**Hand-over after the visit to the racing-park operator**

The customer runs indoor and outdoor drone-racing tracks and hires out the craft. It flies them all day and pays for every repair. Beginners lose the horizon when a craft pitches, so it wants a tilt-rotor FPV racing quadcopter of the 280 mm class: the rotors lean to drive and brake, while body and camera stay level. It needs 2,000 a year.

We deliver the craft without propellers, battery, canopy, camera set or receiver. These are in their stores and must fit:
- 6 x 4.5 inch propellers for M5 shafts
- three-cell pack, 11.1 V, 55 A continuous, 105 x 35 x 25 mm, 185 g, XT60 plug
- camera set, 70 g
- canopy with thin, springy sides 50 mm apart, and four 3.6 mm side holes, 153 mm apart lengthwise. Canopy and propellers weigh 45 g together.

What they ask for:
- 9 N of thrust from each rotor
- thrust that leans at least 40° forward and back, and swings from full forward to full back within 0.25 s
- no more than 650 g as delivered
- as delivered, it drops into a case bay 300 x 260 x 80 mm
- a picture without visible rotor shake
- hard landings, counted as 5 g, and sliding ones on grass and concrete
- dry weather, but plenty of dust
- a motor or a broken foot changed at the track in ten minutes, with hex keys and no soldering

Price aim: 240 euros ex works, tooling included.

The work goes to a mid-sized model-aircraft maker. It has machining, sheet metal, plastics and rubber moulding, printing, laminate cutting, finishing and electronics assembly, and regular suppliers of castings, forgings, extrusions, stampings, springs and catalogue parts.

## Design

I start with the loads. I expect about 590 g as delivered; with the customer's 300 g of equipment the craft flies at 890 g. Four rotors at 9 N pull 36 N against a weight of 8.7 N, so everything on board feels about 4 g at full throttle. A 5 g landing puts 0.89 × 9.81 × 5 / 4 = 11 N on each foot. That is more than the thrust, so landing sizes the arms.

**One servo for four rotors**

The body must stay level, so the rotors have to turn on it. A servo at each rotor is the direct way, but three more 20 g servos add 60 g and use up the whole mass allowance. One servo per pair saves 40 g of that, yet front and rear can then disagree, and each servo holds its own pair all the time. I put each pair on a cross tube and turn both tubes with one servo through two push rods. It is also the cheapest of the three.

Each rotor stands 7.5 mm outboard of its tube. The tubes can then sit at x = ±92 mm, and their bearing blocks end at ±105 mm; tubes straight under the rotors would lengthen the body by 15 mm. The price is a moment on each tube. Front and rear moments are opposite and cancel through the rods, so the servo carries only their difference. The worst case is one pair at full thrust and the other idle: 2 × 9 × 7.5 = 135 N mm, or 0.135 N m. Four 42 g motors about 21 mm from their tubes ask roughly another 0.04 N m to reach full tilting speed in 0.03 s. A metal-geared micro servo stalls at 0.29 N m. Its rating for lasting load is 0.1 N m, so the worst case is for moments only.

The tubes run between two plates. Over the top plate, with the same ground clearance, their axis would be at least 34.5 + 7.5 = 42 mm up and the shaft tips at 87 mm, too high for the bay. Between the plates the axis is at 22 mm and the tips stay under 69 mm at any tilt. The bay's width also rules out fixed propeller guards, which would need 199 + 152 = 351 mm. Guards put on the pods with the propellers would slow the tilting and pass every knock on to the tubes. The blades therefore stay bare, as is usual on racers, and can cut badly: the manual must demand nets between people and flying craft, and disarmed motors before anyone steps onto the track.

**The linkage in a 22 mm gap**

Horn and levers have a 10 mm radius and point down. With 12 mm, a ball link's eye would hang 0.7 mm below the lower plate. The parallelograms turn both tubes 1:1. The radio's end points give 45° each way, and lugs on the bearing blocks stop the levers at 46°. At 45° the rod force is 135 / (10 × cos 45°) = 19 N.

The front rod is 2 mm stainless wire, whose threads trim front against rear. The rear rod spans 147 mm, so it is a 4 mm aluminium tube, which buckles at about π² × 69,000 × 12.2 / 147² = 385 N. It runs in a 2 mm groove in the lower plate, with 1.5 mm clear beneath it.

Both arms are the same assembly, one turned half round, so lever, collar and tube each need one design. Each tube turns in two shielded 10 x 15 x 4 mm bearings 41 mm apart. A lever on one side and a slit collar on the other leave 0.2 mm of end float. A 2 mm dowel clocks the lever to the tube, and a peg clocks each pod.

**Plates and tubes**

Carbon laminate is the usual thought for a racer. It is stiffer, but it costs several times as much as phenolic laminate, and it conducts, next to solder pads and motor leads. At 240 euros I choose phenolic laminate for lower plate, tray, camera plate and tubes. The plates are routed, and the tubes are sawn from ground stock of 9.96 mm with a 7 mm bore.

With the rotors upright, the tube's weakest section is at the lever's dowel hole. A landing gives 11 × 78.5 = 860 N mm there, and 860 × 5.2 / 307 = 15 MPa. At 45° the load also bends the tube across the window that lets the motor leads in: 608 × 5.3 / 201 + 608 × 2.6 / 345 = 21 MPa. Three times that at the opening's edge is 63 MPa, against the roughly 100 MPa that the laminate bears in bending. Stiffness is what I give up: with a modulus of 7 GPa, full thrust bends the tube outside its bearing by up to 9 × 79³ / (3 × 7,000 × 365) = 0.6 mm, and the span between the bearings adds 711 × 41 × 79 / (2 × 7,000 × 365) = 0.45 mm at the rotor.

The top plate is a 2 mm FR4 board with heavy copper. It carries the pack and shares out its current, which saves a separate distribution board and a harness. Some of its live holes lie on the bearing blocks, so these are glass-filled nylon. They are moulded, and their bearing seats are then bored. The deck is 49 mm wide, to suit the canopy, which hangs on four die-cast zinc posts.

**Pods that open at the track**

Each motor sits in a two-part pod on the tube's end. There are 16,000 pod halves a year, which pays for moulds in glass-filled nylon. I shape the halves to leave a plain two-plate mould without slides, so tooling stays within the price. Left and right need two hands; diagonal corners share one. Four screws clamp the halves on the tube at the neck and at a rib 20 mm further out.

The motors are bought 2208 outrunners of 2,500 rpm/V. For 9 N, a 6 inch propeller needs at least 9^1.5 / √(2 × 1.2 × 0.0182) = 129 W. With 0.6 for the propeller and 0.8 for the motor that becomes about 270 W, or 24 A, within the motor's 30 A peak but over its 20 A rating.

The feet are separate nylon claws that snap into the pods. Their tips stand under the tube's axis, so a straight landing with the rotors upright does not turn the tube.

**Leads and camera**

Three leads for each motor enter the tube through a window at its middle, lined with a silicone grommet. They run along the bore to 2 mm bullet connectors in the pod. Near the tilt axis they hardly move. The speed controllers and the flight controller are taped to a tray between the plates. The controllers' power leads are soldered to the deck and are 95 mm or longer, so the deck can lie on its back beside the frame.

The camera plate stands on four hollow silicone balls. At 1.2 N/mm each, an estimate, 75 g swings at √(4,800 / 0.075) / 2π = 40 Hz, far below the rotors' speed in hover.

**Order of assembly**

Bearings go into blocks; grommet, lever, rod, collar and blocks go on each tube. The arms stand on pegs in the lower plate and are screwed from below. On the bench the leads are soldered to the deck, its pads are lacquered and the insulating sheet is glued on. Then come servo, tray, electronics and deck, and last the motors, the pods and the cross strap. For a motor change the staff undo four pod screws, three bullets and four motor screws, with 1.5 and 2 mm keys.

**Check against the brief**

- 280 mm class: met, 281 mm between diagonal motors.
- 9 N for each rotor at 11.1 V: to be tested. All four together draw about 97 A, while the pack bears 55 A and the plug 60 A without end. Full thrust is for seconds only, and the flight controller holds the ten-second mean to 55 A. The pack's short-term rating must be asked for.
- Lean of 40°: met, 45° both ways on both arms. At the stops the propeller tips pass the deck's edge by 2.9 mm, so blade flex and the canopy's clearance need a test.
- Swing in 0.25 s: to be tested. The unloaded servo covers the full 90° in 0.10 s.
- 650 g: 590 g is an estimate with wiring, insulating sheet and lacquer, to be weighed. The servo saver comes on top, and 60 g are left for it.
- Bay of 300 x 260 x 80 mm: met, at about 272 x 233 x 69 mm with the battery plug on its leads.
- Pack, propellers, canopy holes: met by the deck, with 110 mm free for the 105 mm pack, the M5 shafts and posts 152.8 mm apart, whose 3.2 mm pegs suit the 3.6 mm holes. Canopy and blades may still clash: the tips reach in to 99.5 - 76.2 = 23.3 mm from the middle, and the canopy's sides stand at 25 mm. The blades sweep lower as the rotors lean, so its width from 40 mm up must be asked for; if it doesn't narrow there, the rotors must move outward.
- Camera set and receiver: fit not shown. Both have a place, but the customer must give their sizes.
- Picture: to be tested, also for the springy tubes.
- 5 g landing: missed for now, and still to be tested. By calculation the tubes bear it when all four feet land together. On both feet of one tube, with the rotors leaning, the window's edge would see 2 × 63 = 126 MPa, over the laminate's 100, so a stronger tube or a smaller window is needed.
- Sliding landings: missed for now, and still to be tested. Without a servo saver a snagged claw, or a hard landing with the rotors leaning, can turn the servo back as far as the levers' stops. A 5 g stop on the claws puts 4 × 11 × 22 = 968 N mm on it, over three times its stall, so a servo saver must go in that holds the loads of flight and slips below 0.29 N m; room for it has to be found. Even then the blades strike the ground before the levers reach their stops, so claws that give way sooner must be worked out, and these landings tested with propellers on.
- Dust: to be tested. The bearings have only their shields, and the motors are open.
- Ten-minute repair: to be timed. Claws, and spare motors kept with their plugs on, need no soldering, but a speed controller does. A propeller's M5 nut takes a spanner, so to manage with hex keys the spare motors must carry propellers too.
- 240 euros: not costed. Parts, labour and tooling at 2,000 a year must be added up before release. The single servo, phenolic laminate, shared arm design, slide-free pod moulds and current-carrying deck serve it.

Two more trade-offs remain. There is no fuse or switch, so the battery plug is the isolator; whether that suits the operator is still to be asked. Were the deck's solder pads left bare, a short circuit of the unfused pack could burn people. Insulating lacquer that can be soldered through therefore covers them all once the leads are on, which still suits dry weather only. Four of them lie under the pack, which would rub the lacquer off, so a sheet of 0.5 mm FR4, 20 x 34 mm, is glued over these; it lifts the pack by its thickness.

The servo saver is not yet in the model that follows. It holds up the release, because of the sliding landings.

design.py (build123d, millimetres) builds the pieces and their assembly, and ends with product, the parts list, where each made piece names the folder of its shop programs. Its other words: bodies: what moves as one, the first standing still; joins: how the copies of a body hold; joints: a tree, each at 0 in the pose drawn; stops: copies that meet at the end of a range; loops: pins that close a linkage; cables: drawn only; order: each copy with the way it comes from, and how far; show: about six seconds of the product at work; in_place: wound, tied or threaded where it sits; carries: the load of its use; yearly: how many are made in a year; spec: the ratings, loads, sizes and flows of such a product; drives: what moves each axis; tools: tool points with their payload; balances: it walks, flies, swims or balances. Part 1 of 2:

FILE: design.py
"""Tilt-rotor FPV racing quadcopter, 280 mm class, without canopy, propellers and battery."""

from functools import cache
from math import atan2, cos, degrees, hypot, pi, radians, sin, tan

from build123d import *


# Axes. x is forward; an arm's own x points away from the middle of the craft.
AXIS_Z = 22
TUBE_X = 92
SWEEP = 7.5  # each rotor stands this far outboard of its tube
ROTOR_Y = 99.5
TILT = 6
TILT_RANGE, TILT_STOP = 45, 46  # each way from upright: the radio's end points, and the levers' stops
THRUST, PULL_UP = 9, 4  # newtons of each rotor on a 6 x 4.5 propeller, and the g that the four give
CRANK = 10  # radius of horn and levers
SERVO_X = 54

HALF_WIDTH = 24.5
ABOVE, BELOW = 10.5, 11.5  # from the tube axes to deck and lower plate
DECK_T, LOWER_T, TRAY_T, CAMERA_T = 2, 3, 2, 1.5
BODY_X = 105
DECK_Z = AXIS_Z + ABOVE
DECK_TOP = DECK_Z + DECK_T
LOWER_TOP = AXIS_Z - BELOW
LOWER_Z = LOWER_TOP - LOWER_T
DECK_NOSE_X, DECK_NOSE_Y = 109, 19.5
DECK_WINDOWS = [(-70, 28, 16), (-5.5, 47, 22)]  # x, length, width
DECK_SLOT_X, DECK_SLOT_Y, DECK_SLOT_L = -60.5, 18, 21
SLOT_W = 2
TAIL_X, TAIL_ROOT_Y, TAIL_TIP_Y = 119, 19.5, 14.5
TIE_SLOT_X, TIE_SLOT_Y, TIE_SLOT_L = 64, 19.5, 5.5
LINK_WINDOWS = [(-89.5, 11.5, 23, 13.5), (56, -5, 47, 21), (89.5, -11.5, 23, 13.5)]  # x, y, length, width
GROOVE_X, GROOVE_W, GROOVE_DEPTH = (-81, 36), 8, 2  # leaves 1.5 under the long rod
SCREW_WAY_DEPTH = 0.6  # lets the crank screw's head in from the side
TRAY_X0, TRAY_X1 = -62, 40
TRAY_NOTCH = 11  # room for the rear ball link
TRAY_WINDOW_X, TRAY_WINDOW = (-15, 7), (6, 24)
SPACER_D, SPACER_H, SPACER_CHAMFER = 5, 7.5, 0.2
SPACER_AT = [(x, y) for x in (-44, 28) for y in (-19.5, 19.5)]
TRAY_Z = LOWER_TOP + SPACER_H
TRAY_TOP = TRAY_Z + TRAY_T
CAMERA_OUTLINE = [(42.5, 20.5), (71, 20.5), (72.5, 19), (105, 19), (131.5, 10.5)]
CAMERA_HOLE_X, CAMERA_HOLE_D = 83, 11
CAMERA_CROSS_SLOTS, CAMERA_CROSS_L, CAMERA_CROSS_W = (64, 95.5, 114, 127.5), 19.5, 2.5
CAMERA_SIDE_SLOTS = [(51.5, 7.5, 10), (51.5, 15.5, 10), (81.5, 15.5, 18)]  # x, y, length

# Solder pads of the deck: a round minus and a square plus make each pair
PAD_D, PAD_Y, PAD_PITCH = 4.5, 21.7, 8
DRIVE_PAD_X, INNER_PAD_Y = -40, 9.5
REGULATOR_PAD_X = 39
BATTERY_PAD_X, BATTERY_PAD_Y, BATTERY_PAD = -101, 4, (6.8, 5.8)
OUTLET_HOLE, DRIVE_HOLE, BATTERY_HOLE = 1.6, 2, 4
PAD_COVER, PAD_COVER_R = (20, 34, 0.5), 2  # over the four inner drive pads, which lie under the battery

# Camera dampers: hollow balls of 30 Shore A, 1.2 N/mm each, on which plate and camera set swing at 40 Hz
DAMPER_AT = [(x, s * y) for x, y in ((65, 15.3), (103, 13.4)) for s in (-1, 1)]
DAMPER_H, DAMPER_D, DAMPER_NECK, DAMPER_BORE = 9.2, 11.5, 6.5, 4.5
DAMPER_FLANGE_D, DAMPER_FLANGE_T = 9.6, 1.2
DAMPER_SEAT_D, DAMPER_WALL = 7.6, 0.8
CAMERA_Z = DECK_TOP + DAMPER_H

# Screws
M2, M2_CLEAR, M2_PILOT, M2_PITCH, M2_HEAD = 2, 2.2, 1.7, 0.4, 3.8
M3, M3_CLEAR, M3_PITCH = 3, 3.3, 0.5
FORMING_L = 8
DOWEL_D, DOWEL_TIGHT, DOWEL_SLIP, CLOCK_PIN_L, BRACKET_PIN_L = 2, 1.98, 2.03, 6, 4  # ISO 2338 pins and their reamed holes

# Tubes, bearings and blocks
BEARING_D, BEARING_BORE, BEARING_W, INNER_RING_D = 15, 10, 4, 11.6  # 6700
BEARING_PRESS, TUBE_PLAY = 0.06, 0.04  # the tube is bought ground, and slides through its bearings
TUBE_D, TUBE_BORE, TUBE_END = BEARING_BORE - TUBE_PLAY, 7, 78
WIRE_WINDOW, WIRE_WINDOW_R = (14, 5.2), 2
GROMMET_WALL, GROMMET_FLANGE, GROMMET_LIP = 0.6, 1, 0.6
PEG_D, PEG_H, PEG_HOLE_D = 2, 1.3, 2.1  # clocks a pod on its tube
BLOCK_L, BLOCK_T, BLOCK_WALL, BLOCK_LIP_D, BLOCK_SCREW_X = 26, 6, 1.6, 13.8, 10.5
BLOCK_POCKET_D, BLOCK_POCKET_X, BLOCK_POCKET_IN = 2.8, 6.8, 2.9
BLOCK_PEG_X, BLOCK_PEG_H = 5.5, 2  # locate a block in the lower plate, right way up
STOP_H, STOP_TOP, STOP_INSET = 4, -5.5, 0.2  # the lugs that a lever stops on
BLOCK_Y = HALF_WIDTH - BLOCK_T
BLOCK_SCREWS, BLOCK_PEGS = ([(s * TUBE_X + dx, t * (BLOCK_Y + BLOCK_T / 2)) for s in (1, -1) for t in (1, -1) for dx in (-x, x)] for x in (BLOCK_SCREW_X, BLOCK_PEG_X))
DRAFT, SHUT_OFF = 1, 5  # on moulded faces, and where a mould's steel shuts on steel

# Canopy posts
POST_X, POST_W, POST_H, POST_SCREW_Y = 76.4, 4.8, 7, 20
POST_TAB, POST_PEG_D, POST_NECK_D, POST_PEG_L, POST_PEG_DROP = 2, 3.2, 2.7, 8.5, 2.2

# Collars and levers
COLLAR_D, COLLAR_W, LEVER_W, NOSE_D, NOSE_H, END_FLOAT = 19.5, 7, 5, 11.4, 0.5, 0.2
HUB_BORE, EDGE = BEARING_BORE, 0.3
COLLAR_Y, LEVER_Y = (BLOCK_Y - END_FLOAT / 2 - NOSE_H - width for width in (COLLAR_W, LEVER_W))
LEVER_HUB_R, LEVER_END_R, LEVER_FILLET = 7.5, 2.5, 2
PINCH_X, PINCH_END, PINCH_SEAT, PINCH_FOOT, PINCH_SLIT, PINCH_STEP = 7.6, 9.9, 3.6, 3.8, 0.8, 5.6
COLLAR_SEAT = 2.2
COLLAR_POCKET, LEVER_POCKET = 4.2, 6  # the screw's head lies in a round-ended pocket, and the metal beside it carries the jaw
CLOCK_PIN_Y = -LEVER_Y - LEVER_W / 2
STOP_X = CRANK * sin(radians(TILT_STOP)) + LEVER_END_R

# Linkage
BALL_D, BALL_W, LINK_L, LINK_EYE_R, LINK_SHANK_D, LINK_THREAD = 4.8, 4.5, 14, 3.2, 3.4, 7
HORN_T, HORN_HUB_D, HORN_HUB_H = 2, 7.5, 7  # the hub holds the servo's case clear of the crank screw's tip
FRONT_ROD_Y = -LEVER_Y + BALL_W / 2
HORN_Y = FRONT_ROD_Y + BALL_W / 2  # outer face of the horn
REAR_ROD_Y = HORN_Y + HORN_T + BALL_W / 2  # at the horn; both arms are alike, so the long rod runs aslant to the left
FRONT_SPAN, REAR_SPAN = TUBE_X - SERVO_X, hypot(TUBE_X + SERVO_X, FRONT_ROD_Y + REAR_ROD_Y)
ROD_SLANT = degrees(atan2(FRONT_ROD_Y + REAR_ROD_Y, TUBE_X + SERVO_X))
ROD_SETBACK, ROD_THREAD = LINK_L - LINK_THREAD, 10
LONG_ROD_D, LONG_ROD_L, LONG_ROD_TAP, ROD_STUD_L = 4, REAR_SPAN - 2 * LINK_L, 6.5, 12  # stiff enough to ring only above the rotors' top speed

# Micro servo, its spline along z and the top of its case at z = 0
SERVO_L, SERVO_W, SERVO_H, SERVO_OFFSET = 23, 12, 21, 5.5
SERVO_BOSS_D, SERVO_BOSS_H, SPLINE_D, SPLINE_H, SPLINE_TEETH = 9, 2.5, 4.8, 3.5, 20
LUG_PITCH, LUG_L, LUG_T, LUG_DROP = 28, 32.5, 2, 4.5
SERVO_Y = HORN_Y + HORN_HUB_H + SERVO_BOSS_H + 0.5
BRACKET_T, BRACKET_R, BRACKET_L, BRACKET_H, BRACKET_FOOT = 2.28, 2, 36, 16, 15
BRACKET_GAP, BRACKET_GAP_Y, BRACKET_SCREW_PITCH, BRACKET_SCREW_Y = SERVO_L + 0.6, 5.5, 26, 10.5
BRACKET_CORNER, BRACKET_GAP_R, BRACKET_PIN_PITCH, BRACKET_PIN_Y = 2, 1, 16, 8
BRACKET_X, BRACKET_Y = SERVO_X + SERVO_OFFSET, SERVO_Y + LUG_DROP + LUG_T
BRACKET_SCREWS = [(BRACKET_X + s * BRACKET_SCREW_PITCH / 2, BRACKET_Y + BRACKET_SCREW_Y) for s in (-1, 1)]
BRACKET_PINS = [(BRACKET_X + s * BRACKET_PIN_PITCH / 2, BRACKET_Y + BRACKET_PIN_Y) for s in (-1, 1)]

# Pods: sections from the neck to the rotor axis; the head beyond is round
POD_Y0, POD_WALL, POD_GAP = 53, 2, 0.4
POD_PLAN = [(-7.2, 7.2), (-7.3, 7.6), (-7.6, 8.9), (-8, 11.5), (-8.5, 15.6), (-9, 20.2), (-9.4, 23.4), (-9.5, 24.5)]
POD_STEP = (ROTOR_Y - POD_Y0) / (len(POD_PLAN) - 1)
POD_TOP = [(7.2, 6.2, 2), (8.6, 5.3, 2), (10.8, 4, 2), (13.2, 2.8, 2), (15.1, 2, 2), (16, 1.4, 2), (16, 1.1, 2), (16, 1, 2)]  # height, edge radius, lean
POD_BELLY = [(6.8, 6.2, 4), (6.9, 6.2, 7), (7.1, 6.3, 12), (7.3, 6.5, 18), (7.3, 6.8, 25), (7.3, 7, 31), (7.3, 7, 35), (7.3, 7, 36)]
HEAD_R = POD_PLAN[-1][1] - SWEEP
RIM_Z, BELLY_Z = POD_TOP[-1][0], -POD_GAP - POD_BELLY[-1][0]
WELL_R, SEAT_Z, SEAT_T = 14.7, 9, 2.5
WELL_FILLET, WELL_COVE_Z, WELL_COVE_ANGLE = POD_WALL / 2, 13.4, 15  # no notch where the motor's seat and well meet the pod's walls
SHAFT_CLEAR_D, LEAD_HOLE, LEAD_R, LEAD_ANGLE = 8, (9, 4.5), 10.6, 180
EAR_D, EAR_H, LOWER_EAR_D, LOWER_EAR_H, HEAD_ROOM_D = 5.6, 2.5, 4.8, 5.6, 4.1
EAR_Y, SADDLE_Y, LOWER_EAR_R = 56.8, 76, 1
SADDLE_T, RIB_DRAFT = 1.2, 0.6  # the saddle's root is three quarters of the wall
POD_RING_AT, POD_RING_D, POD_RING_W, POD_RING_H = (1.4, 77), 8.4, 0.8, 0.25
EARS = [(-9, EAR_Y), (9, EAR_Y), (-9.3, SADDLE_Y)]
SUNK_SCREW, SUNK_BOSS_D = (8.5, SADDLE_Y), 7
POD_SCREWS = [*EARS, SUNK_SCREW]
LIP_T, LIP_H = 1, 1.4
CLAW_Y, CLAW_T, CLAW_X0, CLAW_X1, CLAW_TIP_R = ROTOR_Y - 0.5, 3, -2, 15, 1
CLAW_EYE, CLAW_EYE_D = (4, -13), 2.5
TONGUE_L, PRONG_W, PRONG_H, PRONG_SLIT, BARB, HOOK_ANGLE = 12, 1.3, 2.2, 1.1, 0.5, 10
KEY_X, KEY_T, KEY_H = SWEEP + 1.6, 1.2, 3  # a web across the socket lets the claw in one way round only
CLAW_SOCKET_H, CLAW_SOCKET_WALL, CLAW_PLAY = 5.5, 1.3, 0.2

# Outrunner 2208, its mounting face at z = 0
MOTOR_D, MOTOR_BASE_T, MOTOR_TUBE_D, MOTOR_TUBE_H = 28, 3.5, 10, 15.5
MOTOR_HOLES = [(r * cos(radians(a + LEAD_ANGLE)), r * sin(radians(a + LEAD_ANGLE))) for a, r in ((45, 8), (135, 9.5), (225, 8), (315, 9.5))]  # 16 x 19 pattern
MOTOR_BEARING_D, MOTOR_BEARING_W, MOTOR_BEARING_Z, SHAFT_D = 8, 4, 2, 3
STATOR_D, STATOR_H, STATOR_Z, TEETH, TOOTH_W, YOKE_D = 22, 8, 6.5, 12, 1.4, 12.4
COIL_R0, COIL_R1, COIL_RISE = 6.6, 10.1, 1.8
POLES, AIR_GAP, MAGNET_T = 14, 0.2, 1.6
RING_Z, CAP_Z, CAP_RIM_Z, CAP_TOP_Z = 4.5, 16, 19.8, 21
SPOKES, SPOKE_W, CAP_HUB_D, CAP_RIM_T = 15, 1.2, 10, 0.9
STUD_D, STUD_PITCH, STUD_L = 5, 0.8, 12  # M5 propeller shaft
PROP_SEAT_D, PROP_SEAT_Z = 8, 24  # on this shoulder a 6 inch propeller's tips, 3.5 above it, pass the deck by 3 at the stops
CLIP_D, CLIP_GROOVE, CLIP_T = 4.2, 2.4, 0.4

# Electronics and their foam tape
TAPE, TAPE_R = (20, 11, 1), 1
ESC, ESC_Y, ESC_X = (24, 13, 5.5), 8, (22, -47)
CONTROLLER, CONTROLLER_R, CONTROLLER_X = (36, 30, 1.6), 1, -15
CONTROLLER_WING, CONTROLLER_NOTCH = 8, 11.5  # two wings bring the owner's sockets to the body's open left side
REGULATOR, REGULATOR_AT = (19, 37, 6), (22.5, -1)
REGULATOR_NECK, JUMPER = (11.5, 10), (7.5, 5.5, 3)
REGULATOR_BUMPS, BUMP_R, BUMP_H = [(2, 24), (-4.5, 14), (-5.5, 3), (-3.5, -9.5)], 3, 0.6  # parts under its sleeve
BULLET_D, BULLET_PIN_D, BULLET_PIN_L, BULLET_SOCKET_L, BULLET_PLUG_L = 3.4, 2, 6, 10, 6  # 2 mm bullet connectors
BULLET_AT, BULLET_TURN, BULLET_PITCH = (4.9, 97.5, 2.2), 12, 3.5  # where they part, in the pod
BOARD_Z = TRAY_TOP + TAPE[2]
EDGE_Y, WING_Y = CONTROLLER[1] / 2, CONTROLLER[1] / 2 + CONTROLLER_WING
SOCKETS = {  # the flight controller's: x and y of the mouth on the board, and the degrees from +x that it faces
    "front left": (CONTROLLER[0] / 2, 12, 0), "front right": (14, -EDGE_Y, -90), "rear right": (-13.7, -EDGE_Y, -90), "rear left": (-CONTROLLER[0] / 2, 19, 180),
    "supply": (3.6, -EDGE_Y, -90), "servo": (4.8, EDGE_Y, 90), "usb": (-6.3, WING_Y, 90), "receiver": (14.3, WING_Y, 90)}
XT60, XT60_PITCH = (15.6, 8.1, 16), 7.2  # XT60 plug
XT60_AT = Plane((-130, 11, 38), x_dir=(0, 3, -1), z_dir=(-3, 2, 6))

# Hook-and-loop straps
STRAP_T = 1.2
LONG_STRAP_W, LONG_STRAP_X0, LONG_STRAP_X1, LONG_STRAP_LAP_X = 15, -124, -8, -55
LONG_STRAP_LINE = [(-126, -13), (-105, -10), (-60, -4), (-5, -3)]
CROSS_STRAP_X, CROSS_STRAP_W, CROSS_STRAP_HEAD_W = -10, 12, 16

UP = (Align.CENTER, Align.CENTER, Align.MIN)
DOWN = (Align.CENTER, Align.CENTER, Align.MAX)


def both_sides(half):
    """An outline from the points of its left half."""
    return [*((x, -y) for x, y in half), *reversed(half)]


# ---------------------------------------------------------------- plates


def deck_sketch():
    with BuildSketch() as plan:
        Polygon(*both_sides([(-BODY_X, HALF_WIDTH), (BODY_X, HALF_WIDTH), (DECK_NOSE_X, DECK_NOSE_Y)]), align=None)
        fillet(plan.vertices(), 1)
        with Locations(*[(s * POST_X, t * HALF_WIDTH) for s in (1, -1) for t in (1, -1)]):
            RectangleRounded(POST_W + 0.6, 2 * POST_TAB + 0.6, 0.5, mode=Mode.SUBTRACT)
        for x, length, width in DECK_WINDOWS:
            with Locations((x, 0)):
                RectangleRounded(length, width, 1.5, mode=Mode.SUBTRACT)
        with Locations((DECK_SLOT_X, DECK_SLOT_Y), (DECK_SLOT_X, -DECK_SLOT_Y)):
            SlotOverall(DECK_SLOT_L, SLOT_W, mode=Mode.SUBTRACT)
        with Locations(*DAMPER_AT):
            Circle(DAMPER_NECK / 2, mode=Mode.SUBTRACT)
    return plan.sketch


POST_SCREWS = [(s * POST_X, t * POST_SCREW_Y) for s in (1, -1) for t in (1, -1)]
# Each pair of pads: minus, plus, hole
DECK_PADS = [
    *(((DRIVE_PAD_X - PAD_PITCH / 2, y), (DRIVE_PAD_X + PAD_PITCH / 2, y), DRIVE_HOLE) for y in (INNER_PAD_Y, -INNER_PAD_Y, PAD_Y, -PAD_Y)),
    *(((REGULATOR_PAD_X + PAD_PITCH / 2, y), (REGULATOR_PAD_X - PAD_PITCH / 2, y), OUTLET_HOLE) for y in (-PAD_Y, PAD_Y)),
    *(((s * TUBE_X + t * PAD_PITCH / 2, t * PAD_Y), (s * TUBE_X - t * PAD_PITCH / 2, t * PAD_Y), OUTLET_HOLE) for s in (1, -1) for t in (1, -1)),
    ((BATTERY_PAD_X, -BATTERY_PAD_Y), (BATTERY_PAD_X, BATTERY_PAD_Y), BATTERY_HOLE),
]


def make_deck():
    with BuildPart() as deck:
        extrude(deck_sketch(), DECK_T)
        with Locations(*BLOCK_SCREWS, *POST_SCREWS):
            Hole(M2_CLEAR / 2)
        for minus, plus, hole in DECK_PADS:
            with Locations(minus, plus):
                Hole(hole / 2)
    return deck.part


def make_pad_cover():
    """Keeps the battery off the live pads under it"""
    with BuildPart() as cover:
        with BuildSketch():
            RectangleRounded(*PAD_COVER[:2], PAD_COVER_R)
        extrude(amount=PAD_COVER[2])
    return cover.part


def lower_plate_sketch():
    end = [(BODY_X, HALF_WIDTH), (BODY_X, TAIL_ROOT_Y), (TAIL_X, TAIL_TIP_Y)]
    with BuildSketch() as plan:
        Polygon(*both_sides([*((-x, y) for x, y in reversed(end)), *end]), align=None)
        fillet(plan.vertices(), 1.2)
        for x, y, length, width in LINK_WINDOWS:
            with Locations((x, y)):
                Rectangle(length, width, mode=Mode.SUBTRACT)
        fillet([v for w in plan.face().inner_wires() for v in w.vertices()], 1.2)
        with Locations(*[(s * TIE_SLOT_X, t * TIE_SLOT_Y) for s in (1, -1) for t in (1, -1)]):
            SlotOverall(TIE_SLOT_L, SLOT_W, mode=Mode.SUBTRACT)
    return plan.sketch


def rod_groove_sketch():
    """Under the long rod, from the rear lever's window to the horn's."""
    x = sum(GROOVE_X) / 2
    with BuildSketch() as groove:
        with Locations((x, REAR_ROD_Y + (x - SERVO_X) * tan(radians(ROD_SLANT)))):
            SlotCenterToCenter(GROOVE_X[1] - GROOVE_X[0], GROOVE_W, rotation=ROD_SLANT)
    return groove.sketch


def screw_way_sketch():
    """From the plate's right edge to the horn's window."""
    with BuildSketch() as groove:
        with Locations((SERVO_X, -HALF_WIDTH)):
            SlotCenterToCenter(HALF_WIDTH, GROOVE_W, rotation=90)
    return groove.sketch


LOWER_HOLES = {M2_CLEAR: [*BLOCK_SCREWS, *SPACER_AT, *BRACKET_SCREWS], PEG_HOLE_D: [*BLOCK_PEGS, *BRACKET_PINS]}


def make_lower_plate():
    with BuildPart() as plate:
        extrude(lower_plate_sketch(), LOWER_T)
        extrude(Plane.XY.offset(LOWER_T) * rod_groove_sketch(), -GROOVE_DEPTH, mode=Mode.SUBTRACT)
        extrude(Plane.XY.offset(LOWER_T) * screw_way_sketch(), -SCREW_WAY_DEPTH, mode=Mode.SUBTRACT)
        for d, places in LOWER_HOLES.items():
            with Locations(*places):
                Hole(d / 2)
    return plate.part


def tray_sketch():
    with BuildSketch() as plan:
        Polygon(*both_sides([(TRAY_X0, HALF_WIDTH), (TRAY_X1, HALF_WIDTH)]), align=None)
        with Locations((TRAY_X1, REAR_ROD_Y)):
            Rectangle(2 * TRAY_NOTCH, TRAY_NOTCH, mode=Mode.SUBTRACT)
        fillet(plan.vertices(), 2)
        with Locations(*[(x, 0) for x in TRAY_WINDOW_X]):
            RectangleRounded(*TRAY_WINDOW, 2, mode=Mode.SUBTRACT)
    return plan.sketch


def make_tray():
    with BuildPart() as tray:
        extrude(tray_sketch(), TRAY_T)
        with Locations(*SPACER_AT):
            Hole(M2_CLEAR / 2)
    return tray.part


def camera_plate_sketch():
    with BuildSketch() as plan:
        Polygon(*both_sides(CAMERA_OUTLINE), align=None)
        fillet(plan.vertices(), 1.2)
        with Locations((CAMERA_HOLE_X, 0)):
            Circle(CAMERA_HOLE_D / 2, mode=Mode.SUBTRACT)
        with Locations(*DAMPER_AT):
            Circle(DAMPER_NECK / 2, mode=Mode.SUBTRACT)
        with Locations(*[(x, 0) for x in CAMERA_CROSS_SLOTS]):
            SlotOverall(CAMERA_CROSS_L, CAMERA_CROSS_W, rotation=90, mode=Mode.SUBTRACT)
        for x, y, length in CAMERA_SIDE_SLOTS:
            with Locations((x, y), (x, -y)):
                SlotOverall(length, SLOT_W, mode=Mode.SUBTRACT)
    return plan.sketch


def make_camera_plate():
    with BuildPart() as plate:
        extrude(camera_plate_sketch(), CAMERA_T)
    return plate.part


def make_spacer():
    with BuildPart() as spacer:
        Cylinder(SPACER_D / 2, SPACER_H, align=UP)
        chamfer(spacer.edges().filter_by(GeomType.CIRCLE), SPACER_CHAMFER)
        Hole(M2 / 2)
    return spacer.part


DAMPER_Z0, DAMPER_Z1 = -DECK_T - DAMPER_FLANGE_T, DAMPER_H + CAMERA_T + DAMPER_FLANGE_T


def damper_skin():
    neck, flange, seat = DAMPER_NECK / 2, DAMPER_FLANGE_D / 2, DAMPER_SEAT_D / 2
    with BuildPart() as skin:
        with BuildSketch(Plane.XZ):
            with BuildLine():
                Polyline((seat, 0), (neck, 0), (neck, -DECK_T), (flange, -DECK_T), (flange, DAMPER_Z0 + 0.7), (flange - 0.7, DAMPER_Z0), (0, DAMPER_Z0), (0, DAMPER_Z1),
                         (flange - 0.7, DAMPER_Z1), (flange, DAMPER_Z1 - 0.7), (flange, DAMPER_H + CAMERA_T), (neck, DAMPER_H + CAMERA_T), (neck, DAMPER_H), (seat, DAMPER_H))
                ThreePointArc((seat, DAMPER_H), (DAMPER_D / 2, DAMPER_H / 2), (seat, 0))
            make_face()
        revolve(axis=Axis.Z)
    return skin.part


def damper_hollow():
    """The ball's wall is even"""
    bore, seat, wall = DAMPER_BORE / 2, DAMPER_SEAT_D / 2 - 0.8 * DAMPER_WALL, DAMPER_WALL
    with BuildPart() as hollow:
        with BuildSketch(Plane.XZ):
            with BuildLine():
                Polyline((seat, wall), (bore, wall), (bore, DAMPER_Z0), (0, DAMPER_Z0), (0, DAMPER_Z1), (bore, DAMPER_Z1), (bore, DAMPER_H - wall), (seat, DAMPER_H - wall))
                ThreePointArc((seat, DAMPER_H - wall), (DAMPER_D / 2 - wall, DAMPER_H / 2), (seat, wall))
            make_face()
        revolve(axis=Axis.Z)
    return hollow.part


def make_damper():
    with BuildPart() as damper:
        add(damper_skin())
        add(damper_hollow(), mode=Mode.SUBTRACT)
    return damper.part


# ---------------------------------------------------------------- blocks and posts


def block_skin():
    """The tube's axis is z, the inner face is at z = 0, and y is up."""
    lean = BLOCK_T * tan(radians(DRAFT))
    with BuildPart() as skin:
        with BuildSketch(Plane.XZ.offset(-ABOVE)):
            Polygon((-BLOCK_L / 2, 0), (BLOCK_L / 2, 0), (BLOCK_L / 2 - lean, BLOCK_T), (-BLOCK_L / 2 + lean, BLOCK_T), align=None)
        extrude(amount=ABOVE + BELOW)
        with BuildSketch():  # stop lugs
            with Locations((STOP_X, STOP_TOP)):
                RectangleRounded(BLOCK_L / 2 - STOP_INSET - STOP_X, BELOW - STOP_INSET + STOP_TOP, 0.6, align=(Align.MIN, Align.MAX))
            mirror(about=Plane.YZ)
        extrude(amount=-STOP_H, taper=DRAFT)
        with Locations(Plane((0, -BELOW, BLOCK_T / 2), x_dir=(1, 0, 0), z_dir=(0, -1, 0))):  # pegs
            with GridLocations(2 * BLOCK_PEG_X, 0, 2, 1):
                Cylinder(PEG_D / 2, BLOCK_PEG_H, align=UP)
        chamfer(skin.edges().group_by(Axis.Y)[0], EDGE)
    return skin.part


def block_seat(stock=0.0):
    """Seat of a 6700 bearing, with its lead-in and the lip that the outer ring stops on; stock is left for boring."""
    seat, lip = (BEARING_D - BEARING_PRESS) / 2, BLOCK_LIP_D / 2
    with BuildPart() as bore:
        with BuildSketch(Plane.XZ):
            Polygon((0, 0), (seat + 0.4, 0), (seat - stock, 0.4 + stock), (seat - 1.2 * stock, BEARING_W), (lip, BEARING_W), (lip - 0.05, BLOCK_T), (0, BLOCK_T), align=None)
        revolve(axis=Axis.Z)
    return bore.part


def block_pilots(side):
    """The two screw holes from above (1) or below (-1); they meet in the middle."""
    with BuildPart() as pilots:
        with BuildSketch(Plane((0, 0, BLOCK_T / 2), x_dir=(1, 0, 0), z_dir=(0, side, 0))):
            with Locations((BLOCK_SCREW_X, 0), (-BLOCK_SCREW_X, 0)):
                Circle(M2_PILOT / 2 - 0.07)
        extrude(amount=ABOVE if side > 0 else BELOW, taper=-0.55)
    return pilots.part


def block_pockets():
    """Four pockets in the inner face keep the walls even"""
    with BuildPart() as pockets:
        with BuildSketch():
            with Locations(*[(s * BLOCK_POCKET_X, y) for s in (1, -1) for y in (ABOVE - BLOCK_POCKET_IN, BLOCK_POCKET_IN - BELOW)]):
                Circle(BLOCK_POCKET_D / 2)
        extrude(amount=BLOCK_T - BLOCK_WALL, taper=DRAFT)
    return pockets.part


def make_bearing_block():
    with BuildPart() as block:
        add(block_skin())
        add([block_seat(), block_pockets(), block_pilots(1), block_pilots(-1)], mode=Mode.SUBTRACT)
    return block.part


def post_skin():
    """The screw's axis is z, the peg points along +y, and z = 0 is the peg's axis."""
    face, r, neck = HALF_WIDTH - POST_SCREW_Y, POST_PEG_D / 2, POST_NECK_D / 2
    with BuildPart() as post:
        with BuildSketch() as plan:
            Circle(POST_W / 2)
            Rectangle(POST_W, face, align=(Align.CENTER, Align.MIN))
        extrude(plan.sketch, POST_PEG_DROP, taper=DRAFT)
        extrude(plan.sketch, POST_PEG_DROP - POST_H, taper=DRAFT)
        with BuildSketch(Plane.XY.offset(POST_PEG_DROP)):
            with Locations((0, face - POST_TAB / 2 - 0.1)):
                RectangleRounded(POST_W - 0.2, POST_TAB, 0.4)
        extrude(amount=DECK_T, taper=DRAFT)
        with BuildSketch():
            with BuildLine():
                Polyline((0, face + POST_PEG_L), (0, face - 1), (neck, face - 1), (neck, face + 2), (r, face + 3.2), (r, face + POST_PEG_L - r))
                RadiusArc((r, face + POST_PEG_L - r), (0, face + POST_PEG_L), -r)
            make_face()
        revolve(axis=Axis.Y)
    return post.part


def make_canopy_post():
    with BuildPart() as post:
        add(post_skin())
        Hole(M2 / 2)
    return post.part


# ---------------------------------------------------------------- tilt mechanism


def window_sketch(more=0.0):
    """The wire window, seen along x, so much larger all round."""
    with BuildSketch(Plane.YZ) as window:
        RectangleRounded(WIRE_WINDOW[0] + 2 * more, WIRE_WINDOW[1] + 2 * more, WIRE_WINDOW_R + more)
    return window.sketch


def make_tube():
    with BuildPart() as tube:
        with BuildSketch(Plane.XZ):
            Circle(TUBE_D / 2)
            Circle(TUBE_BORE / 2, mode=Mode.SUBTRACT)
        extrude(amount=TUBE_END, both=True)
        extrude(window_sketch(), -TUBE_D, mode=Mode.SUBTRACT)
        with Locations((0, EAR_Y, TUBE_D / 2), (0, -EAR_Y, TUBE_D / 2)):
            Hole(PEG_HOLE_D / 2, depth=TUBE_D / 2)
        with Locations((0, CLOCK_PIN_Y, TUBE_D / 2)):  # in line with the pods' pegs
            Hole(DOWEL_SLIP / 2, depth=TUBE_D / 2)
    return tube.part


def window_patch(outside, bore, more):
    """What a tube of those sizes has within the window's outline, grown by more."""
    with BuildPart() as patch:
        with BuildSketch(Plane.XZ):
            Circle(outside / 2)
            Circle(bore / 2, mode=Mode.SUBTRACT)
        extrude(amount=WIRE_WINDOW[0], both=True)
        extrude(window_sketch(more).moved(Pos(-TUBE_BORE / 6, 0, 0)), -TUBE_D, mode=Mode.INTERSECT)
    return patch.part


def make_grommet():
    """Lines the wire window, with a flange on the tube and a lip in its bore"""
    with BuildPart() as grommet:
        add([window_patch(TUBE_D + 2 * GROMMET_WALL, TUBE_D, GROMMET_FLANGE), window_patch(TUBE_D, TUBE_BORE, 0), window_patch(TUBE_BORE, TUBE_BORE - 2 * GROMMET_WALL, GROMMET_LIP)])
        extrude(window_sketch(-GROMMET_WALL), -TUBE_D, mode=Mode.SUBTRACT)
    return grommet.part


def pinch(width, seat, pocket):
    """What makes a hub a clamp: the slit toward -x, the pocket of the screw's head toward -y, and the screw's hole. The screw is tightened to 0.2 N m."""
    with BuildPart() as cuts:
        Box(2 * PINCH_END, PINCH_SLIT, 3 * width, align=(Align.MAX, Align.CENTER, Align.CENTER))
        with BuildSketch(Plane.XZ.offset(seat)):
            with Locations((-PINCH_END, width / 2)):
                SlotOverall(2 * (PINCH_END - PINCH_STEP), pocket)
        extrude(amount=LEVER_HUB_R)
        with Locations(Plane((-PINCH_X, -seat, width / 2), z_dir=(0, 1, 0))):
            Cylinder(M2_CLEAR / 2, seat, align=UP)
            Cylinder(M2 / 2, 2 * LEVER_HUB_R, align=UP)
    return cuts.part


def make_collar():
    """A slit clamp, since a set screw would crush the laminate."""
    with BuildPart() as collar:
        Cylinder(COLLAR_D / 2, COLLAR_W, align=UP)
        chamfer(collar.edges().filter_by(GeomType.CIRCLE), EDGE)
        Cylinder(NOSE_D / 2, COLLAR_W + NOSE_H, align=UP)
        Hole(HUB_BORE / 2)
        chamfer(collar.faces().sort_by(Axis.Z)[0].inner_wires()[0].edges(), EDGE)
        add(pinch(COLLAR_W, COLLAR_SEAT, COLLAR_POCKET), mode=Mode.SUBTRACT)
    return collar.part


def lever_sketch():
    """The arm points to -y and the clamp's ear to -x; its screw is reached through the lower plate's window."""
    with BuildSketch() as plan:
        Circle(LEVER_HUB_R)
        SlotCenterPoint((0, -CRANK / 2), (0, -CRANK), 2 * LEVER_END_R)
        with Locations((-PINCH_END, -PINCH_SEAT)):
            Rectangle(PINCH_END, PINCH_FOOT + PINCH_SEAT, align=(Align.MIN, Align.MIN))
        fillet([v for v in plan.vertices() if abs(hypot(v.X, v.Y) - LEVER_HUB_R) < 0.01], LEVER_FILLET)
        fillet(plan.vertices().group_by(Axis.X)[0], 0.6)
    return plan.sketch


def make_lever():
    with BuildPart() as lever:
        extrude(lever_sketch(), LEVER_W)
        Cylinder(NOSE_D / 2, LEVER_W + NOSE_H, align=UP)
        Hole(HUB_BORE / 2)
        chamfer(lever.faces().sort_by(Axis.Z)[0].inner_wires()[0].edges(), EDGE)
        with Locations((0, -CRANK)):
            Hole(M2 / 2)
        with Locations(Plane((0, LEVER_HUB_R, LEVER_W / 2), z_dir=(0, 1, 0))):  # the pin that clocks it to the tube
            Hole(DOWEL_TIGHT / 2, depth=LEVER_HUB_R)
        add(pinch(LEVER_W, PINCH_SEAT, LEVER_POCKET), mode=Mode.SUBTRACT)
    return lever.part


def make_short_rod():
    """Its threads trim the front rotors against the rear ones."""
    with BuildPart() as rod:
        Cylinder(M2 / 2, FRONT_SPAN - 2 * ROD_SETBACK, align=UP)
        chamfer(rod.edges().filter_by(GeomType.CIRCLE), 0.2)
    return rod.part


def make_long_rod():
    """A tube, tapped at both ends for the studs of its ball links."""
    with BuildPart() as rod:
        Cylinder(LONG_ROD_D / 2, LONG_ROD_L, align=UP)
        Hole((M2 - M2_PITCH) / 2)
        with Locations(Plane.XY.offset(LONG_ROD_L), -Plane.XY):
            Hole(M2 / 2, depth=LONG_ROD_TAP)
    return rod.part


def make_servo_bracket():
    """A fork for the servo's lugs. The foot lies on z = 0 toward +y, and the legs' outer face is y = 0."""
    with BuildPart() as bracket:
        with BuildSketch(Plane.YZ) as angle:
            Polygon((0, 0), (BRACKET_FOOT, 0), (BRACKET_FOOT, BRACKET_T), (BRACKET_T, BRACKET_T), (BRACKET_T, BRACKET_H), (0, BRACKET_H), align=None)
            fillet(angle.vertices().sort_by_distance((0, 0))[0], BRACKET_R + BRACKET_T)
            fillet(angle.vertices().sort_by_distance((BRACKET_T, BRACKET_T))[0], BRACKET_R)
        extrude(amount=BRACKET_L / 2, both=True)
        with BuildSketch():  # the gap runs right through the bend
            RectangleRounded(BRACKET_GAP, 2 * BRACKET_GAP_Y, BRACKET_GAP_R)
        extrude(amount=BRACKET_H, mode=Mode.SUBTRACT)
        fillet(bracket.edges().filter_by(Axis.Y).group_by(Axis.Z)[-1] + bracket.edges().filter_by(Axis.Z).group_by(Axis.Y)[-1], BRACKET_CORNER)
        with Locations(Plane.XZ):
            with Locations(*[(s * LUG_PITCH / 2, BELOW) for s in (1, -1)]):
                Hole(M2 / 2, depth=BRACKET_T + 1)
        with Locations((0, BRACKET_SCREW_Y, 0)):
            with GridLocations(BRACKET_SCREW_PITCH, 0, 2, 1):
                Hole(M2 / 2)
        with Locations((0, BRACKET_PIN_Y, 0)):
            with GridLocations(BRACKET_PIN_PITCH, 0, 2, 1):
                Hole(DOWEL_TIGHT / 2)
    return bracket.part


# ---------------------------------------------------------------- pods


def pod_section(y, x0, x1, height, edge, lean, side, wall=0.0, spread=(1, 1)):
    """A pod's half across the tube, above (side 1) or below (-1) the seam. With a wall: the room in it, open past the seam."""
    slope, past = tan(radians(lean)), 1.0 if wall else 0.0
    x0, x1 = x0 + wall * hypot(spread[0], slope), x1 - wall * hypot(spread[1], slope)
    height, edge = height - wall, max(edge - wall, 0.5)
    with BuildSketch(Plane((0, y, 0 if side > 0 else -POD_GAP), x_dir=(1, 0, 0), z_dir=(0, -side, 0))) as section:
        Polygon((x0 - past * slope, -past), (x1 + past * slope, -past), (x1 - height * slope, height), (x0 + height * slope, height), align=None)
        fillet(section.vertices().group_by(Axis.Y)[-1], edge)
    return section.sketch.face()


@cache
def pod_body(side, wall=0.0):
    """The neck lofted into the round head; with a wall, the room in it, which begins behind the neck's clamp."""
    sections, last = [], len(POD_PLAN) - 1
    for k, (plan, shape) in enumerate(zip(POD_PLAN, POD_TOP if side > 0 else POD_BELLY)):
        spread = [hypot(1, (POD_PLAN[k + 1][i] - POD_PLAN[k - 1][i]) / (2 * POD_STEP)) if 0 < k < last else 1 for i in (0, 1)]
        sections.append(pod_section(POD_Y0 + k * POD_STEP, *plan, *shape, side, wall, spread))
    with BuildPart() as body:
        loft(sections[1:] if wall else sections)
        revolve(sections[-1].split(Plane.YZ.offset(SWEEP)), Axis((SWEEP, ROTOR_Y, 0), (0, 0, 1)), 180)
    return body.part


def posts(places, d, z0, z1, taper=DRAFT):
    """Drafted round posts, d across at z0."""
    with BuildPart() as group:
        with BuildSketch(Plane.XY.offset(z0)):
            with Locations(*places):
                Circle(d / 2)
        extrude(amount=z1 - z0, taper=taper)
    return group.part


def pod_ears(side):
    """The three ears beside the neck; the lower ones end round."""
    with BuildPart() as ears:
        with BuildSketch(Plane.XY.offset(0 if side > 0 else -POD_GAP)):
            for x, y in EARS:
                with Locations((x - 1.5 * x / abs(x), y)):
                    SlotCenterToCenter(3, EAR_D if side > 0 else LOWER_EAR_D)
        extrude(amount=EAR_H if side > 0 else -LOWER_EAR_H, taper=DRAFT)
        if side < 0:
            fillet(ears.edges().group_by(Axis.Z)[0], LOWER_EAR_R)
    return ears.part


def pod_ring():
    """The low ring on the back of the neck."""
    with BuildPart() as relief:
        with BuildSketch(Plane.XY.offset(SEAT_Z)):
            with Locations(POD_RING_AT):
                Circle(POD_RING_D / 2)
                Circle(POD_RING_D / 2 - POD_RING_W, mode=Mode.SUBTRACT)
        extrude(amount=RIM_Z)
        add(pod_body(1).moved(Pos(0, 0, POD_RING_H)), mode=Mode.INTERSECT)
    return relief.part


@cache
def pod_skin(side):
    """A half pod as a solid, with the ears of its screws."""
    seam = 0 if side > 0 else -POD_GAP
    with BuildPart() as skin:
        add([pod_body(side), pod_ears(side)])
        if side > 0:
            add(pod_ring())
        with BuildSketch(Plane.YZ):  # draft on the neck's end
            Polygon((POD_Y0, seam), (POD_Y0 + 0.5, seam + side * 10), (POD_Y0 - 1, seam + side * 10), (POD_Y0 - 1, seam), align=None)
        extrude(amount=TUBE_D, both=True, mode=Mode.SUBTRACT)
    return skin.part


def saddle(side):
    """The rib across the room that grips the tube's end between the outer pair of screws"""
    with BuildPart() as rib:
        with BuildSketch(Plane.XY.offset(-side * 2)):
            with Locations((0, SADDLE_Y)):
                Rectangle(2 * HEAD_R, SADDLE_T)
        extrude(amount=side * (RIM_Z + 2), taper=-RIB_DRAFT)
    return rib.part


def tube_bed():
    """It runs out past the neck, where its end leans from the seam, so that core and cavity shut without rubbing."""
    end, lean = POD_Y0 - 1, TUBE_D * tan(radians(SHUT_OFF))
    with BuildPart() as bed:
        with BuildSketch(Plane.XZ.offset(-end)):
            Circle(TUBE_D / 2)
        extrude(amount=POD_Y0 - TUBE_END - 2)
        with BuildSketch(Plane.YZ):
            Polygon((end, 0), (end + lean, TUBE_D), (end - 1, TUBE_D), (end - 1, -TUBE_D), (end + lean, -TUBE_D), align=None)
        extrude(amount=TUBE_D, both=True, mode=Mode.SUBTRACT)
    return bed.part


def well_cup():
    """The outside of the motor's well: its foot is rounded one wall more than its inside, and a cove leads it into the roof"""
    r, floor = WELL_R + POD_WALL - 0.4, SEAT_Z - SEAT_T
    foot, cove = (r, floor), (r + (WELL_COVE_Z - floor) * tan(radians(DRAFT)), WELL_COVE_Z)
    with BuildPart() as cup:
        with BuildSketch(Plane.XZ) as side:
            Polygon((0, floor), foot, cove, (cove[0] + (RIM_Z - WELL_COVE_Z) / tan(radians(WELL_COVE_ANGLE)), RIM_Z), (0, RIM_Z), align=None)
            fillet(side.vertices().sort_by_distance(foot)[0], WELL_FILLET + POD_WALL)
            fillet(side.vertices().sort_by_distance(cove)[0], WELL_FILLET)
        revolve(axis=Axis.Z)
    return cup.part


@cache
def top_room():
    """The room under a pod's top"""
    floor = SEAT_Z - SEAT_T
    with BuildPart() as room:
        add(pod_body(1, POD_WALL))
        with Locations((SWEEP, ROTOR_Y)):
            add(well_cup(), mode=Mode.SUBTRACT)
        with BuildSketch(Plane.XY.offset(floor)):  # the motor's seat runs out to the head's wall
            with Locations((SWEEP, ROTOR_Y + 9)):
                Rectangle(3 * HEAD_R, 2 * HEAD_R + 4)
        extrude(amount=RIM_Z, taper=-DRAFT, mode=Mode.SUBTRACT)
        fillet([edge for edge in room.edges() if abs(edge.center().Z - floor) < 0.01 and edge.bounding_box().max.Y > ROTOR_Y - 1], WELL_FILLET)
        add([saddle(1), posts([SUNK_SCREW], SUNK_BOSS_D, -2, RIM_Z, -DRAFT), posts(EARS[2:], SUNK_BOSS_D, -2, RIM_Z, -DRAFT)], mode=Mode.SUBTRACT)
        add(tube_bed())
        add(posts([(0, EAR_Y)], PEG_D, TUBE_D / 2 - PEG_H, TUBE_D, -DRAFT), mode=Mode.SUBTRACT)
    return room.part


LEAD_AT = (SWEEP + LEAD_R * sin(radians(LEAD_ANGLE)), ROTOR_Y - LEAD_R * cos(radians(LEAD_ANGLE)))


@cache
def top_openings():
    """The motor's well, its holes, and the holes and head room of the four screws."""
    with BuildPart() as openings:
        add(posts([(SWEEP, ROTOR_Y)], 2 * WELL_R - 0.3, SEAT_Z, RIM_Z + 2, -DRAFT))
        fillet(openings.edges().sort_by(Axis.Z)[0], WELL_FILLET)
        with BuildSketch(Plane.XY.offset(SEAT_Z - SEAT_T)):
            with Locations((SWEEP, ROTOR_Y)):
                Circle(SHAFT_CLEAR_D / 2)
                with Locations(*MOTOR_HOLES):
                    Circle(M3_CLEAR / 2)
            with Locations(LEAD_AT):
                SlotOverall(*LEAD_HOLE, rotation=LEAD_ANGLE)
        extrude(amount=SEAT_T + 1, taper=-DRAFT)
        add([posts(POD_SCREWS, HEAD_ROOM_D, EAR_H, RIM_Z + 2, -DRAFT), posts(POD_SCREWS, M2_CLEAR, 0, EAR_H + 1, -DRAFT)])
    return openings.part


def make_pod_top_a():
    with BuildPart() as top:
        add(pod_skin(1))
        add(top_room(), mode=Mode.SUBTRACT)
        add(top_openings(), mode=Mode.SUBTRACT)
    return top.part


def pod_lip():
    """A half ring on the bottom that centres the head of the top"""
    r = HEAD_R - POD_WALL - 0.2
    with BuildPart() as lip:
        with BuildSketch(Plane.XZ.offset(-ROTOR_Y)):
            Polygon((SWEEP + r - LIP_T - 0.1, -3.5), (SWEEP + r - LIP_T, LIP_H), (SWEEP + r - 0.15, LIP_H), (SWEEP + r, -POD_GAP), (SWEEP + r, -1.5), align=None)
        revolve(axis=Axis((SWEEP, ROTOR_Y, 0), (0, 0, 1)), revolution_arc=180)
    return lip.part


def pod_pilots():
    return posts(POD_SCREWS, M2_PILOT, 0, BELLY_Z - 1, 0)


@cache
def bottom_room():
    """The room in a pod's bottom, with the pilot holes"""
    with BuildPart() as room:
        add(pod_body(-1, POD_WALL))
        add([saddle(-1), posts([SUNK_SCREW], LOWER_EAR_D, 2, BELLY_Z - 1, -DRAFT), posts(EARS[2:], LOWER_EAR_D, 2, BELLY_Z - 1, -DRAFT)], mode=Mode.SUBTRACT)
        with BuildSketch(Plane.XY.offset(BELLY_Z + CLAW_SOCKET_H)):  # the claw's socket
            with Locations((SWEEP, CLAW_Y)):
                RectangleRounded(TONGUE_L + CLAW_PLAY + 2 * CLAW_SOCKET_WALL, CLAW_T + CLAW_PLAY + 2 * CLAW_SOCKET_WALL, CLAW_SOCKET_WALL)
        extrude(amount=-CLAW_SOCKET_H, taper=-DRAFT, mode=Mode.SUBTRACT)
        with BuildSketch(Plane.XZ.offset(-CLAW_Y)):  # its ledges fall away, so that a pull draws the barbs on
            for s in (1, -1):
                x, z, run = SWEEP + s * (TONGUE_L / 2 + CLAW_PLAY), BELLY_Z + CLAW_SOCKET_H, 2 * CLAW_SOCKET_WALL
                Polygon(*[(x, z), (x + s * run, z - run * tan(radians(HOOK_ANGLE))), (x + s * run, z + 1), (x, z + 1)][::s], align=None)
        extrude(amount=CLAW_T + 1, both=True)
        add(tube_bed())
        add(pod_pilots())
    return room.part


def claw_slot():
    with BuildPart() as slot:
        with BuildSketch(Plane.XY.offset(BELLY_Z + CLAW_SOCKET_H + 0.3)):
            with Locations((SWEEP, CLAW_Y)):
                RectangleRounded(TONGUE_L + CLAW_PLAY, CLAW_T + CLAW_PLAY, 0.2)
        extrude(amount=-CLAW_SOCKET_H - 1.3, taper=-0.55)
        with BuildSketch(Plane.XY.offset(BELLY_Z + CLAW_SOCKET_H - KEY_H)):
            with Locations((KEY_X, CLAW_Y)):
                Rectangle(KEY_T, 2 * CLAW_T)
        extrude(amount=KEY_H + 1, taper=-DRAFT, mode=Mode.SUBTRACT)
    return slot.part


def make_pod_bottom_a():
    with BuildPart() as bottom:
        add(pod_skin(-1))
        add(bottom_room(), mode=Mode.SUBTRACT)
        add(claw_slot(), mode=Mode.SUBTRACT)
        add(pod_lip())
    return bottom.part


def make_pod_top_b():
    with BuildPart() as top:
        mirror(make_pod_top_a(), Plane.XZ)
    return top.part


def make_pod_bottom_b():
    with BuildPart() as bottom:
        mirror(make_pod_bottom_a(), Plane.XZ)
    return bottom.part

def claw_sketch():
    """The fin, its tip under the tube's axis, two hooked prongs and the key's notch; y is up from that axis."""
    tip, catch = CLAW_TIP_R - AXIS_Z, BELLY_Z + CLAW_SOCKET_H + CLAW_PLAY
    with BuildSketch() as fin:
        with BuildLine():
            Polyline((-CLAW_TIP_R, tip), (CLAW_X0, BELLY_Z), (CLAW_X1, BELLY_Z), (CLAW_X1, BELLY_Z - 1))
            RadiusArc((CLAW_X1, BELLY_Z - 1), (0.6 * CLAW_TIP_R, tip - 0.8 * CLAW_TIP_R), 40)
            RadiusArc((0.6 * CLAW_TIP_R, tip - 0.8 * CLAW_TIP_R), (-CLAW_TIP_R, tip), CLAW_TIP_R)
        make_face()
        with Locations(CLAW_EYE):
            Circle(CLAW_EYE_D / 2, mode=Mode.SUBTRACT)
        with Locations((SWEEP, BELLY_Z)):
            Rectangle(TONGUE_L, catch - BELLY_Z + PRONG_H, align=(Align.CENTER, Align.MIN))
        for s in (1, -1):
            x = SWEEP + s * TONGUE_L / 2
            Polygon(*[(x, catch), (x + s * BARB, catch - BARB * tan(radians(HOOK_ANGLE))), (x + s * BARB, catch + 0.5), (x, catch + PRONG_H)][::s], align=None)
            with Locations((x - s * (PRONG_W + PRONG_SLIT / 2), catch + PRONG_H)):
                SlotOverall(2 * (catch + PRONG_H - BELLY_Z + 1.5), PRONG_SLIT, rotation=90, mode=Mode.SUBTRACT)
        with Locations((KEY_X, catch + PRONG_H)):
            SlotOverall(2 * (PRONG_H + KEY_H + 1), KEY_T + 2 * CLAW_PLAY, rotation=90, mode=Mode.SUBTRACT)
    return fin.sketch


def make_claw():
    with BuildPart() as claw:
        extrude(claw_sketch(), CLAW_T / 2, both=True)
    return claw.part


def make_foam_tape():
    with BuildPart() as tape:
        with BuildSketch():
            RectangleRounded(*TAPE[:2], TAPE_R)
        extrude(amount=TAPE[2])
    return tape.part


def controller_sketch():
    with BuildSketch() as plan:
        with Locations((0, CONTROLLER_WING / 2)):
            Rectangle(CONTROLLER[0], CONTROLLER[1] + CONTROLLER_WING)
        with Locations((SOCKETS["servo"][0], WING_Y)):
            Rectangle(CONTROLLER_NOTCH, 2 * CONTROLLER_WING, mode=Mode.SUBTRACT)
        fillet(plan.vertices(), CONTROLLER_R)
    return plan.sketch


def make_flight_controller():
    with BuildPart() as board:
        extrude(controller_sketch(), CONTROLLER[2])
    return board.part


# ---------------------------------------------------------------- bought parts


def ring(outside, bore, z0, z1, edge=0.0):
    with BuildPart() as part:
        with BuildSketch(Plane.XY.offset(z0)):
            Circle(outside / 2)
            Circle(bore / 2, mode=Mode.SUBTRACT)
        extrude(amount=z1 - z0)
        if edge:
            chamfer(part.edges().filter_by(GeomType.CIRCLE), edge)
    return part.part


def make_outer_ring():
    """In one with its shields and balls"""
    with BuildPart() as outer:
        add([ring(BEARING_D, BEARING_D - 1.6, 0, BEARING_W, 0.15), ring(BEARING_D - 1, INNER_RING_D + 0.1, 0.3, BEARING_W - 0.3)])
    return outer.part


def make_inner_ring():
    return ring(INNER_RING_D, BEARING_BORE, 0, BEARING_W, 0.15)


def make_motor_base():
    with BuildPart() as base:
        Cylinder(MOTOR_D / 2 - 0.2, MOTOR_BASE_T, align=UP)
        chamfer(base.edges().filter_by(GeomType.CIRCLE), 0.5)
        Cylinder(YOKE_D / 2 - 0.4, STATOR_Z, align=UP)
        Cylinder(MOTOR_TUBE_D / 2, MOTOR_TUBE_H, align=UP)
        Hole(MOTOR_BEARING_D / 2 - 0.6)
        add([ring(MOTOR_BEARING_D, 1, 0, MOTOR_BEARING_Z + MOTOR_BEARING_W), ring(MOTOR_BEARING_D, 1, MOTOR_TUBE_H - MOTOR_BEARING_W, MOTOR_TUBE_H)], mode=Mode.SUBTRACT)
        with Locations(*MOTOR_HOLES):
            Hole(M3 / 2)
        with BuildSketch():
            with PolarLocations(LEAD_R, 4, LEAD_ANGLE):
                SlotOverall(*LEAD_HOLE, rotation=90)
        extrude(amount=MOTOR_BASE_T, mode=Mode.SUBTRACT)
    return base.part


def make_motor_bearing():
    return ring(MOTOR_BEARING_D, SHAFT_D, 0, MOTOR_BEARING_W, 0.15)


def make_stator():
    with BuildPart() as stator:
        with BuildSketch(Plane.XY.offset(STATOR_Z)):
            Circle(STATOR_D / 2)
            Circle(COIL_R1 + 0.2, mode=Mode.SUBTRACT)
            with PolarLocations(STATOR_D / 2, TEETH, 180 / TEETH):
                Rectangle(3, 1.3, mode=Mode.SUBTRACT)
            with PolarLocations((COIL_R0 + COIL_R1) / 2, TEETH):
                Rectangle(COIL_R1 - COIL_R0 + 1.2, TOOTH_W)
            Circle(YOKE_D / 2)
            Circle(MOTOR_TUBE_D / 2, mode=Mode.SUBTRACT)
        extrude(amount=STATOR_H)
    return stator.part


def make_windings():
    """Twelve coils and the ring of wire that links them."""
    with BuildPart(mode=Mode.PRIVATE) as coil:
        for r, width in ((COIL_R0, 3.3), (COIL_R1 - 0.2, 4.9)):
            with BuildSketch(Plane.YZ.offset(r)):
                RectangleRounded(width, STATOR_H + 2 * COIL_RISE, 1.5)
        loft()
        Box(STATOR_D, TOOTH_W, STATOR_H, mode=Mode.SUBTRACT)
    with BuildPart() as windings:
        with Locations((0, 0, STATOR_Z + STATOR_H / 2)):
            with PolarLocations(0, TEETH):
                add(coil.part)
        add(ring(2 * COIL_R0 + 1.6, 2 * COIL_R0 - 0.4, STATOR_Z - 1.2, STATOR_Z - 0.4))
    return windings.part


MAGNET_R = STATOR_D / 2 + AIR_GAP


def make_magnets():
    """Fourteen magnets in their comb."""
    with BuildPart() as magnets:
        add(ring(2 * (MAGNET_R + MAGNET_T), 2 * MAGNET_R, STATOR_Z - 0.5, STATOR_Z + STATOR_H + 1.5))
        with Locations((0, 0, STATOR_Z + STATOR_H + 0.5)):
            with PolarLocations(MAGNET_R + MAGNET_T / 2, POLES):
                Box(2 * MAGNET_T, 0.9, 2 * STATOR_H, align=DOWN, mode=Mode.SUBTRACT)
    return magnets.part


def make_bell():
    """Steel flux ring, spoked cap, and M5 propeller shaft on its shoulder."""
    r, hub = MOTOR_D / 2, CAP_HUB_D / 2
    with BuildPart() as bell:
        with BuildSketch(Plane.XZ):
            Polygon((hub - 0.5, CAP_TOP_Z - 2.2), (r - 0.5, CAP_RIM_Z - 1.8), (r - 0.5, CAP_RIM_Z), (hub - 0.5, CAP_TOP_Z - 0.3), align=None)
        revolve(axis=Axis.Z)
        with BuildSketch():
            with PolarLocations(r / 2, SPOKES):
                Rectangle(r, SPOKE_W)
        extrude(amount=CAP_TOP_Z, mode=Mode.INTERSECT)
        with BuildSketch(Plane.XZ):
            Polygon((MAGNET_R + MAGNET_T, RING_Z), (r - 0.3, RING_Z), (r, RING_Z + 0.3), (r, CAP_RIM_Z - 0.7), (r - 0.4, CAP_RIM_Z - 0.3), (r - CAP_RIM_T, CAP_RIM_Z - 0.3), (MAGNET_R + MAGNET_T, CAP_Z), align=None)
            Polygon((SHAFT_D / 2, MOTOR_TUBE_H), (SHAFT_D / 2 + 0.6, MOTOR_TUBE_H), (hub, CAP_TOP_Z - 3), (hub, CAP_TOP_Z - 0.3), (PROP_SEAT_D / 2, PROP_SEAT_Z), (STUD_D / 2, PROP_SEAT_Z),
                    (STUD_D / 2, PROP_SEAT_Z + STUD_L - 0.5), (STUD_D / 2 - 0.5, PROP_SEAT_Z + STUD_L), (0, PROP_SEAT_Z + STUD_L), (0, CAP_TOP_Z + 2), (SHAFT_D / 2, CAP_TOP_Z + 2), align=None)
        revolve(axis=Axis.Z)
    return bell.part


def make_motor_shaft():
    """In one with its circlip"""
    with BuildPart() as shaft:
        with Locations((0, 0, 0.5)):
            Cylinder(SHAFT_D / 2, CAP_TOP_Z + 1.5, align=UP)
        add(ring(CLIP_D, CLIP_GROOVE, MOTOR_BEARING_Z - CLIP_T, MOTOR_BEARING_Z))
    return shaft.part


def spline_sketch():
    with BuildSketch() as teeth:
        Polygon(*[((SPLINE_D / 2 - 0.25 * (k % 2)) * cos(radians(k * 180 / SPLINE_TEETH)), (SPLINE_D / 2 - 0.25 * (k % 2)) * sin(radians(k * 180 / SPLINE_TEETH))) for k in range(2 * SPLINE_TEETH)], align=None)
    return teeth.sketch


def make_servo_case():
    with BuildPart() as case:
        with BuildSketch():
            with Locations((SERVO_OFFSET, 0)):
                RectangleRounded(SERVO_L, SERVO_W, 1)
        extrude(amount=-SERVO_H)
        with BuildSketch(Plane.XY.offset(-LUG_DROP)):
            with Locations((SERVO_OFFSET, 0)):
                RectangleRounded(LUG_L, SERVO_W, 1)
                with GridLocations(LUG_PITCH, 0, 2, 1):
                    Circle(M2_CLEAR / 2, mode=Mode.SUBTRACT)
        extrude(amount=-LUG_T)
        with BuildSketch():
            Circle(SERVO_BOSS_D / 2)
            SlotCenterPoint((2.5, 0), (5, 0), 5)
        extrude(amount=SERVO_BOSS_H)
        with Locations((0, 0, SERVO_BOSS_H)):
            Hole(SPLINE_D / 2 + 0.02, depth=6)
    return case.part


def make_servo_output():
    with BuildPart() as output:
        with Locations((0, 0, SERVO_BOSS_H)):
            Cylinder(SPLINE_D / 2, 6, align=DOWN)
        extrude(Plane.XY.offset(SERVO_BOSS_H) * spline_sketch(), SPLINE_H)
        with Locations((0, 0, SERVO_BOSS_H + SPLINE_H)):
            Hole(M2 / 2, depth=5)
    return output.part


def make_horn():
    """Its outer face is z = 0, and the arm points to -y."""
    with BuildPart() as horn:
        with BuildSketch():
            Circle(HORN_HUB_D / 2)
            with Locations((0, -CRANK)):
                Circle(LEVER_END_R)
            make_hull()
        extrude(amount=-HORN_T)
        Cylinder(HORN_HUB_D / 2, HORN_HUB_H, align=DOWN)
        extrude(Plane.XY.offset(-HORN_HUB_H) * spline_sketch(), SPLINE_H - 0.5, mode=Mode.SUBTRACT)
        Hole(M2_CLEAR / 2)
        with Locations((0, -CRANK)):
            Hole(M2 / 2 + 0.025)
    return horn.part
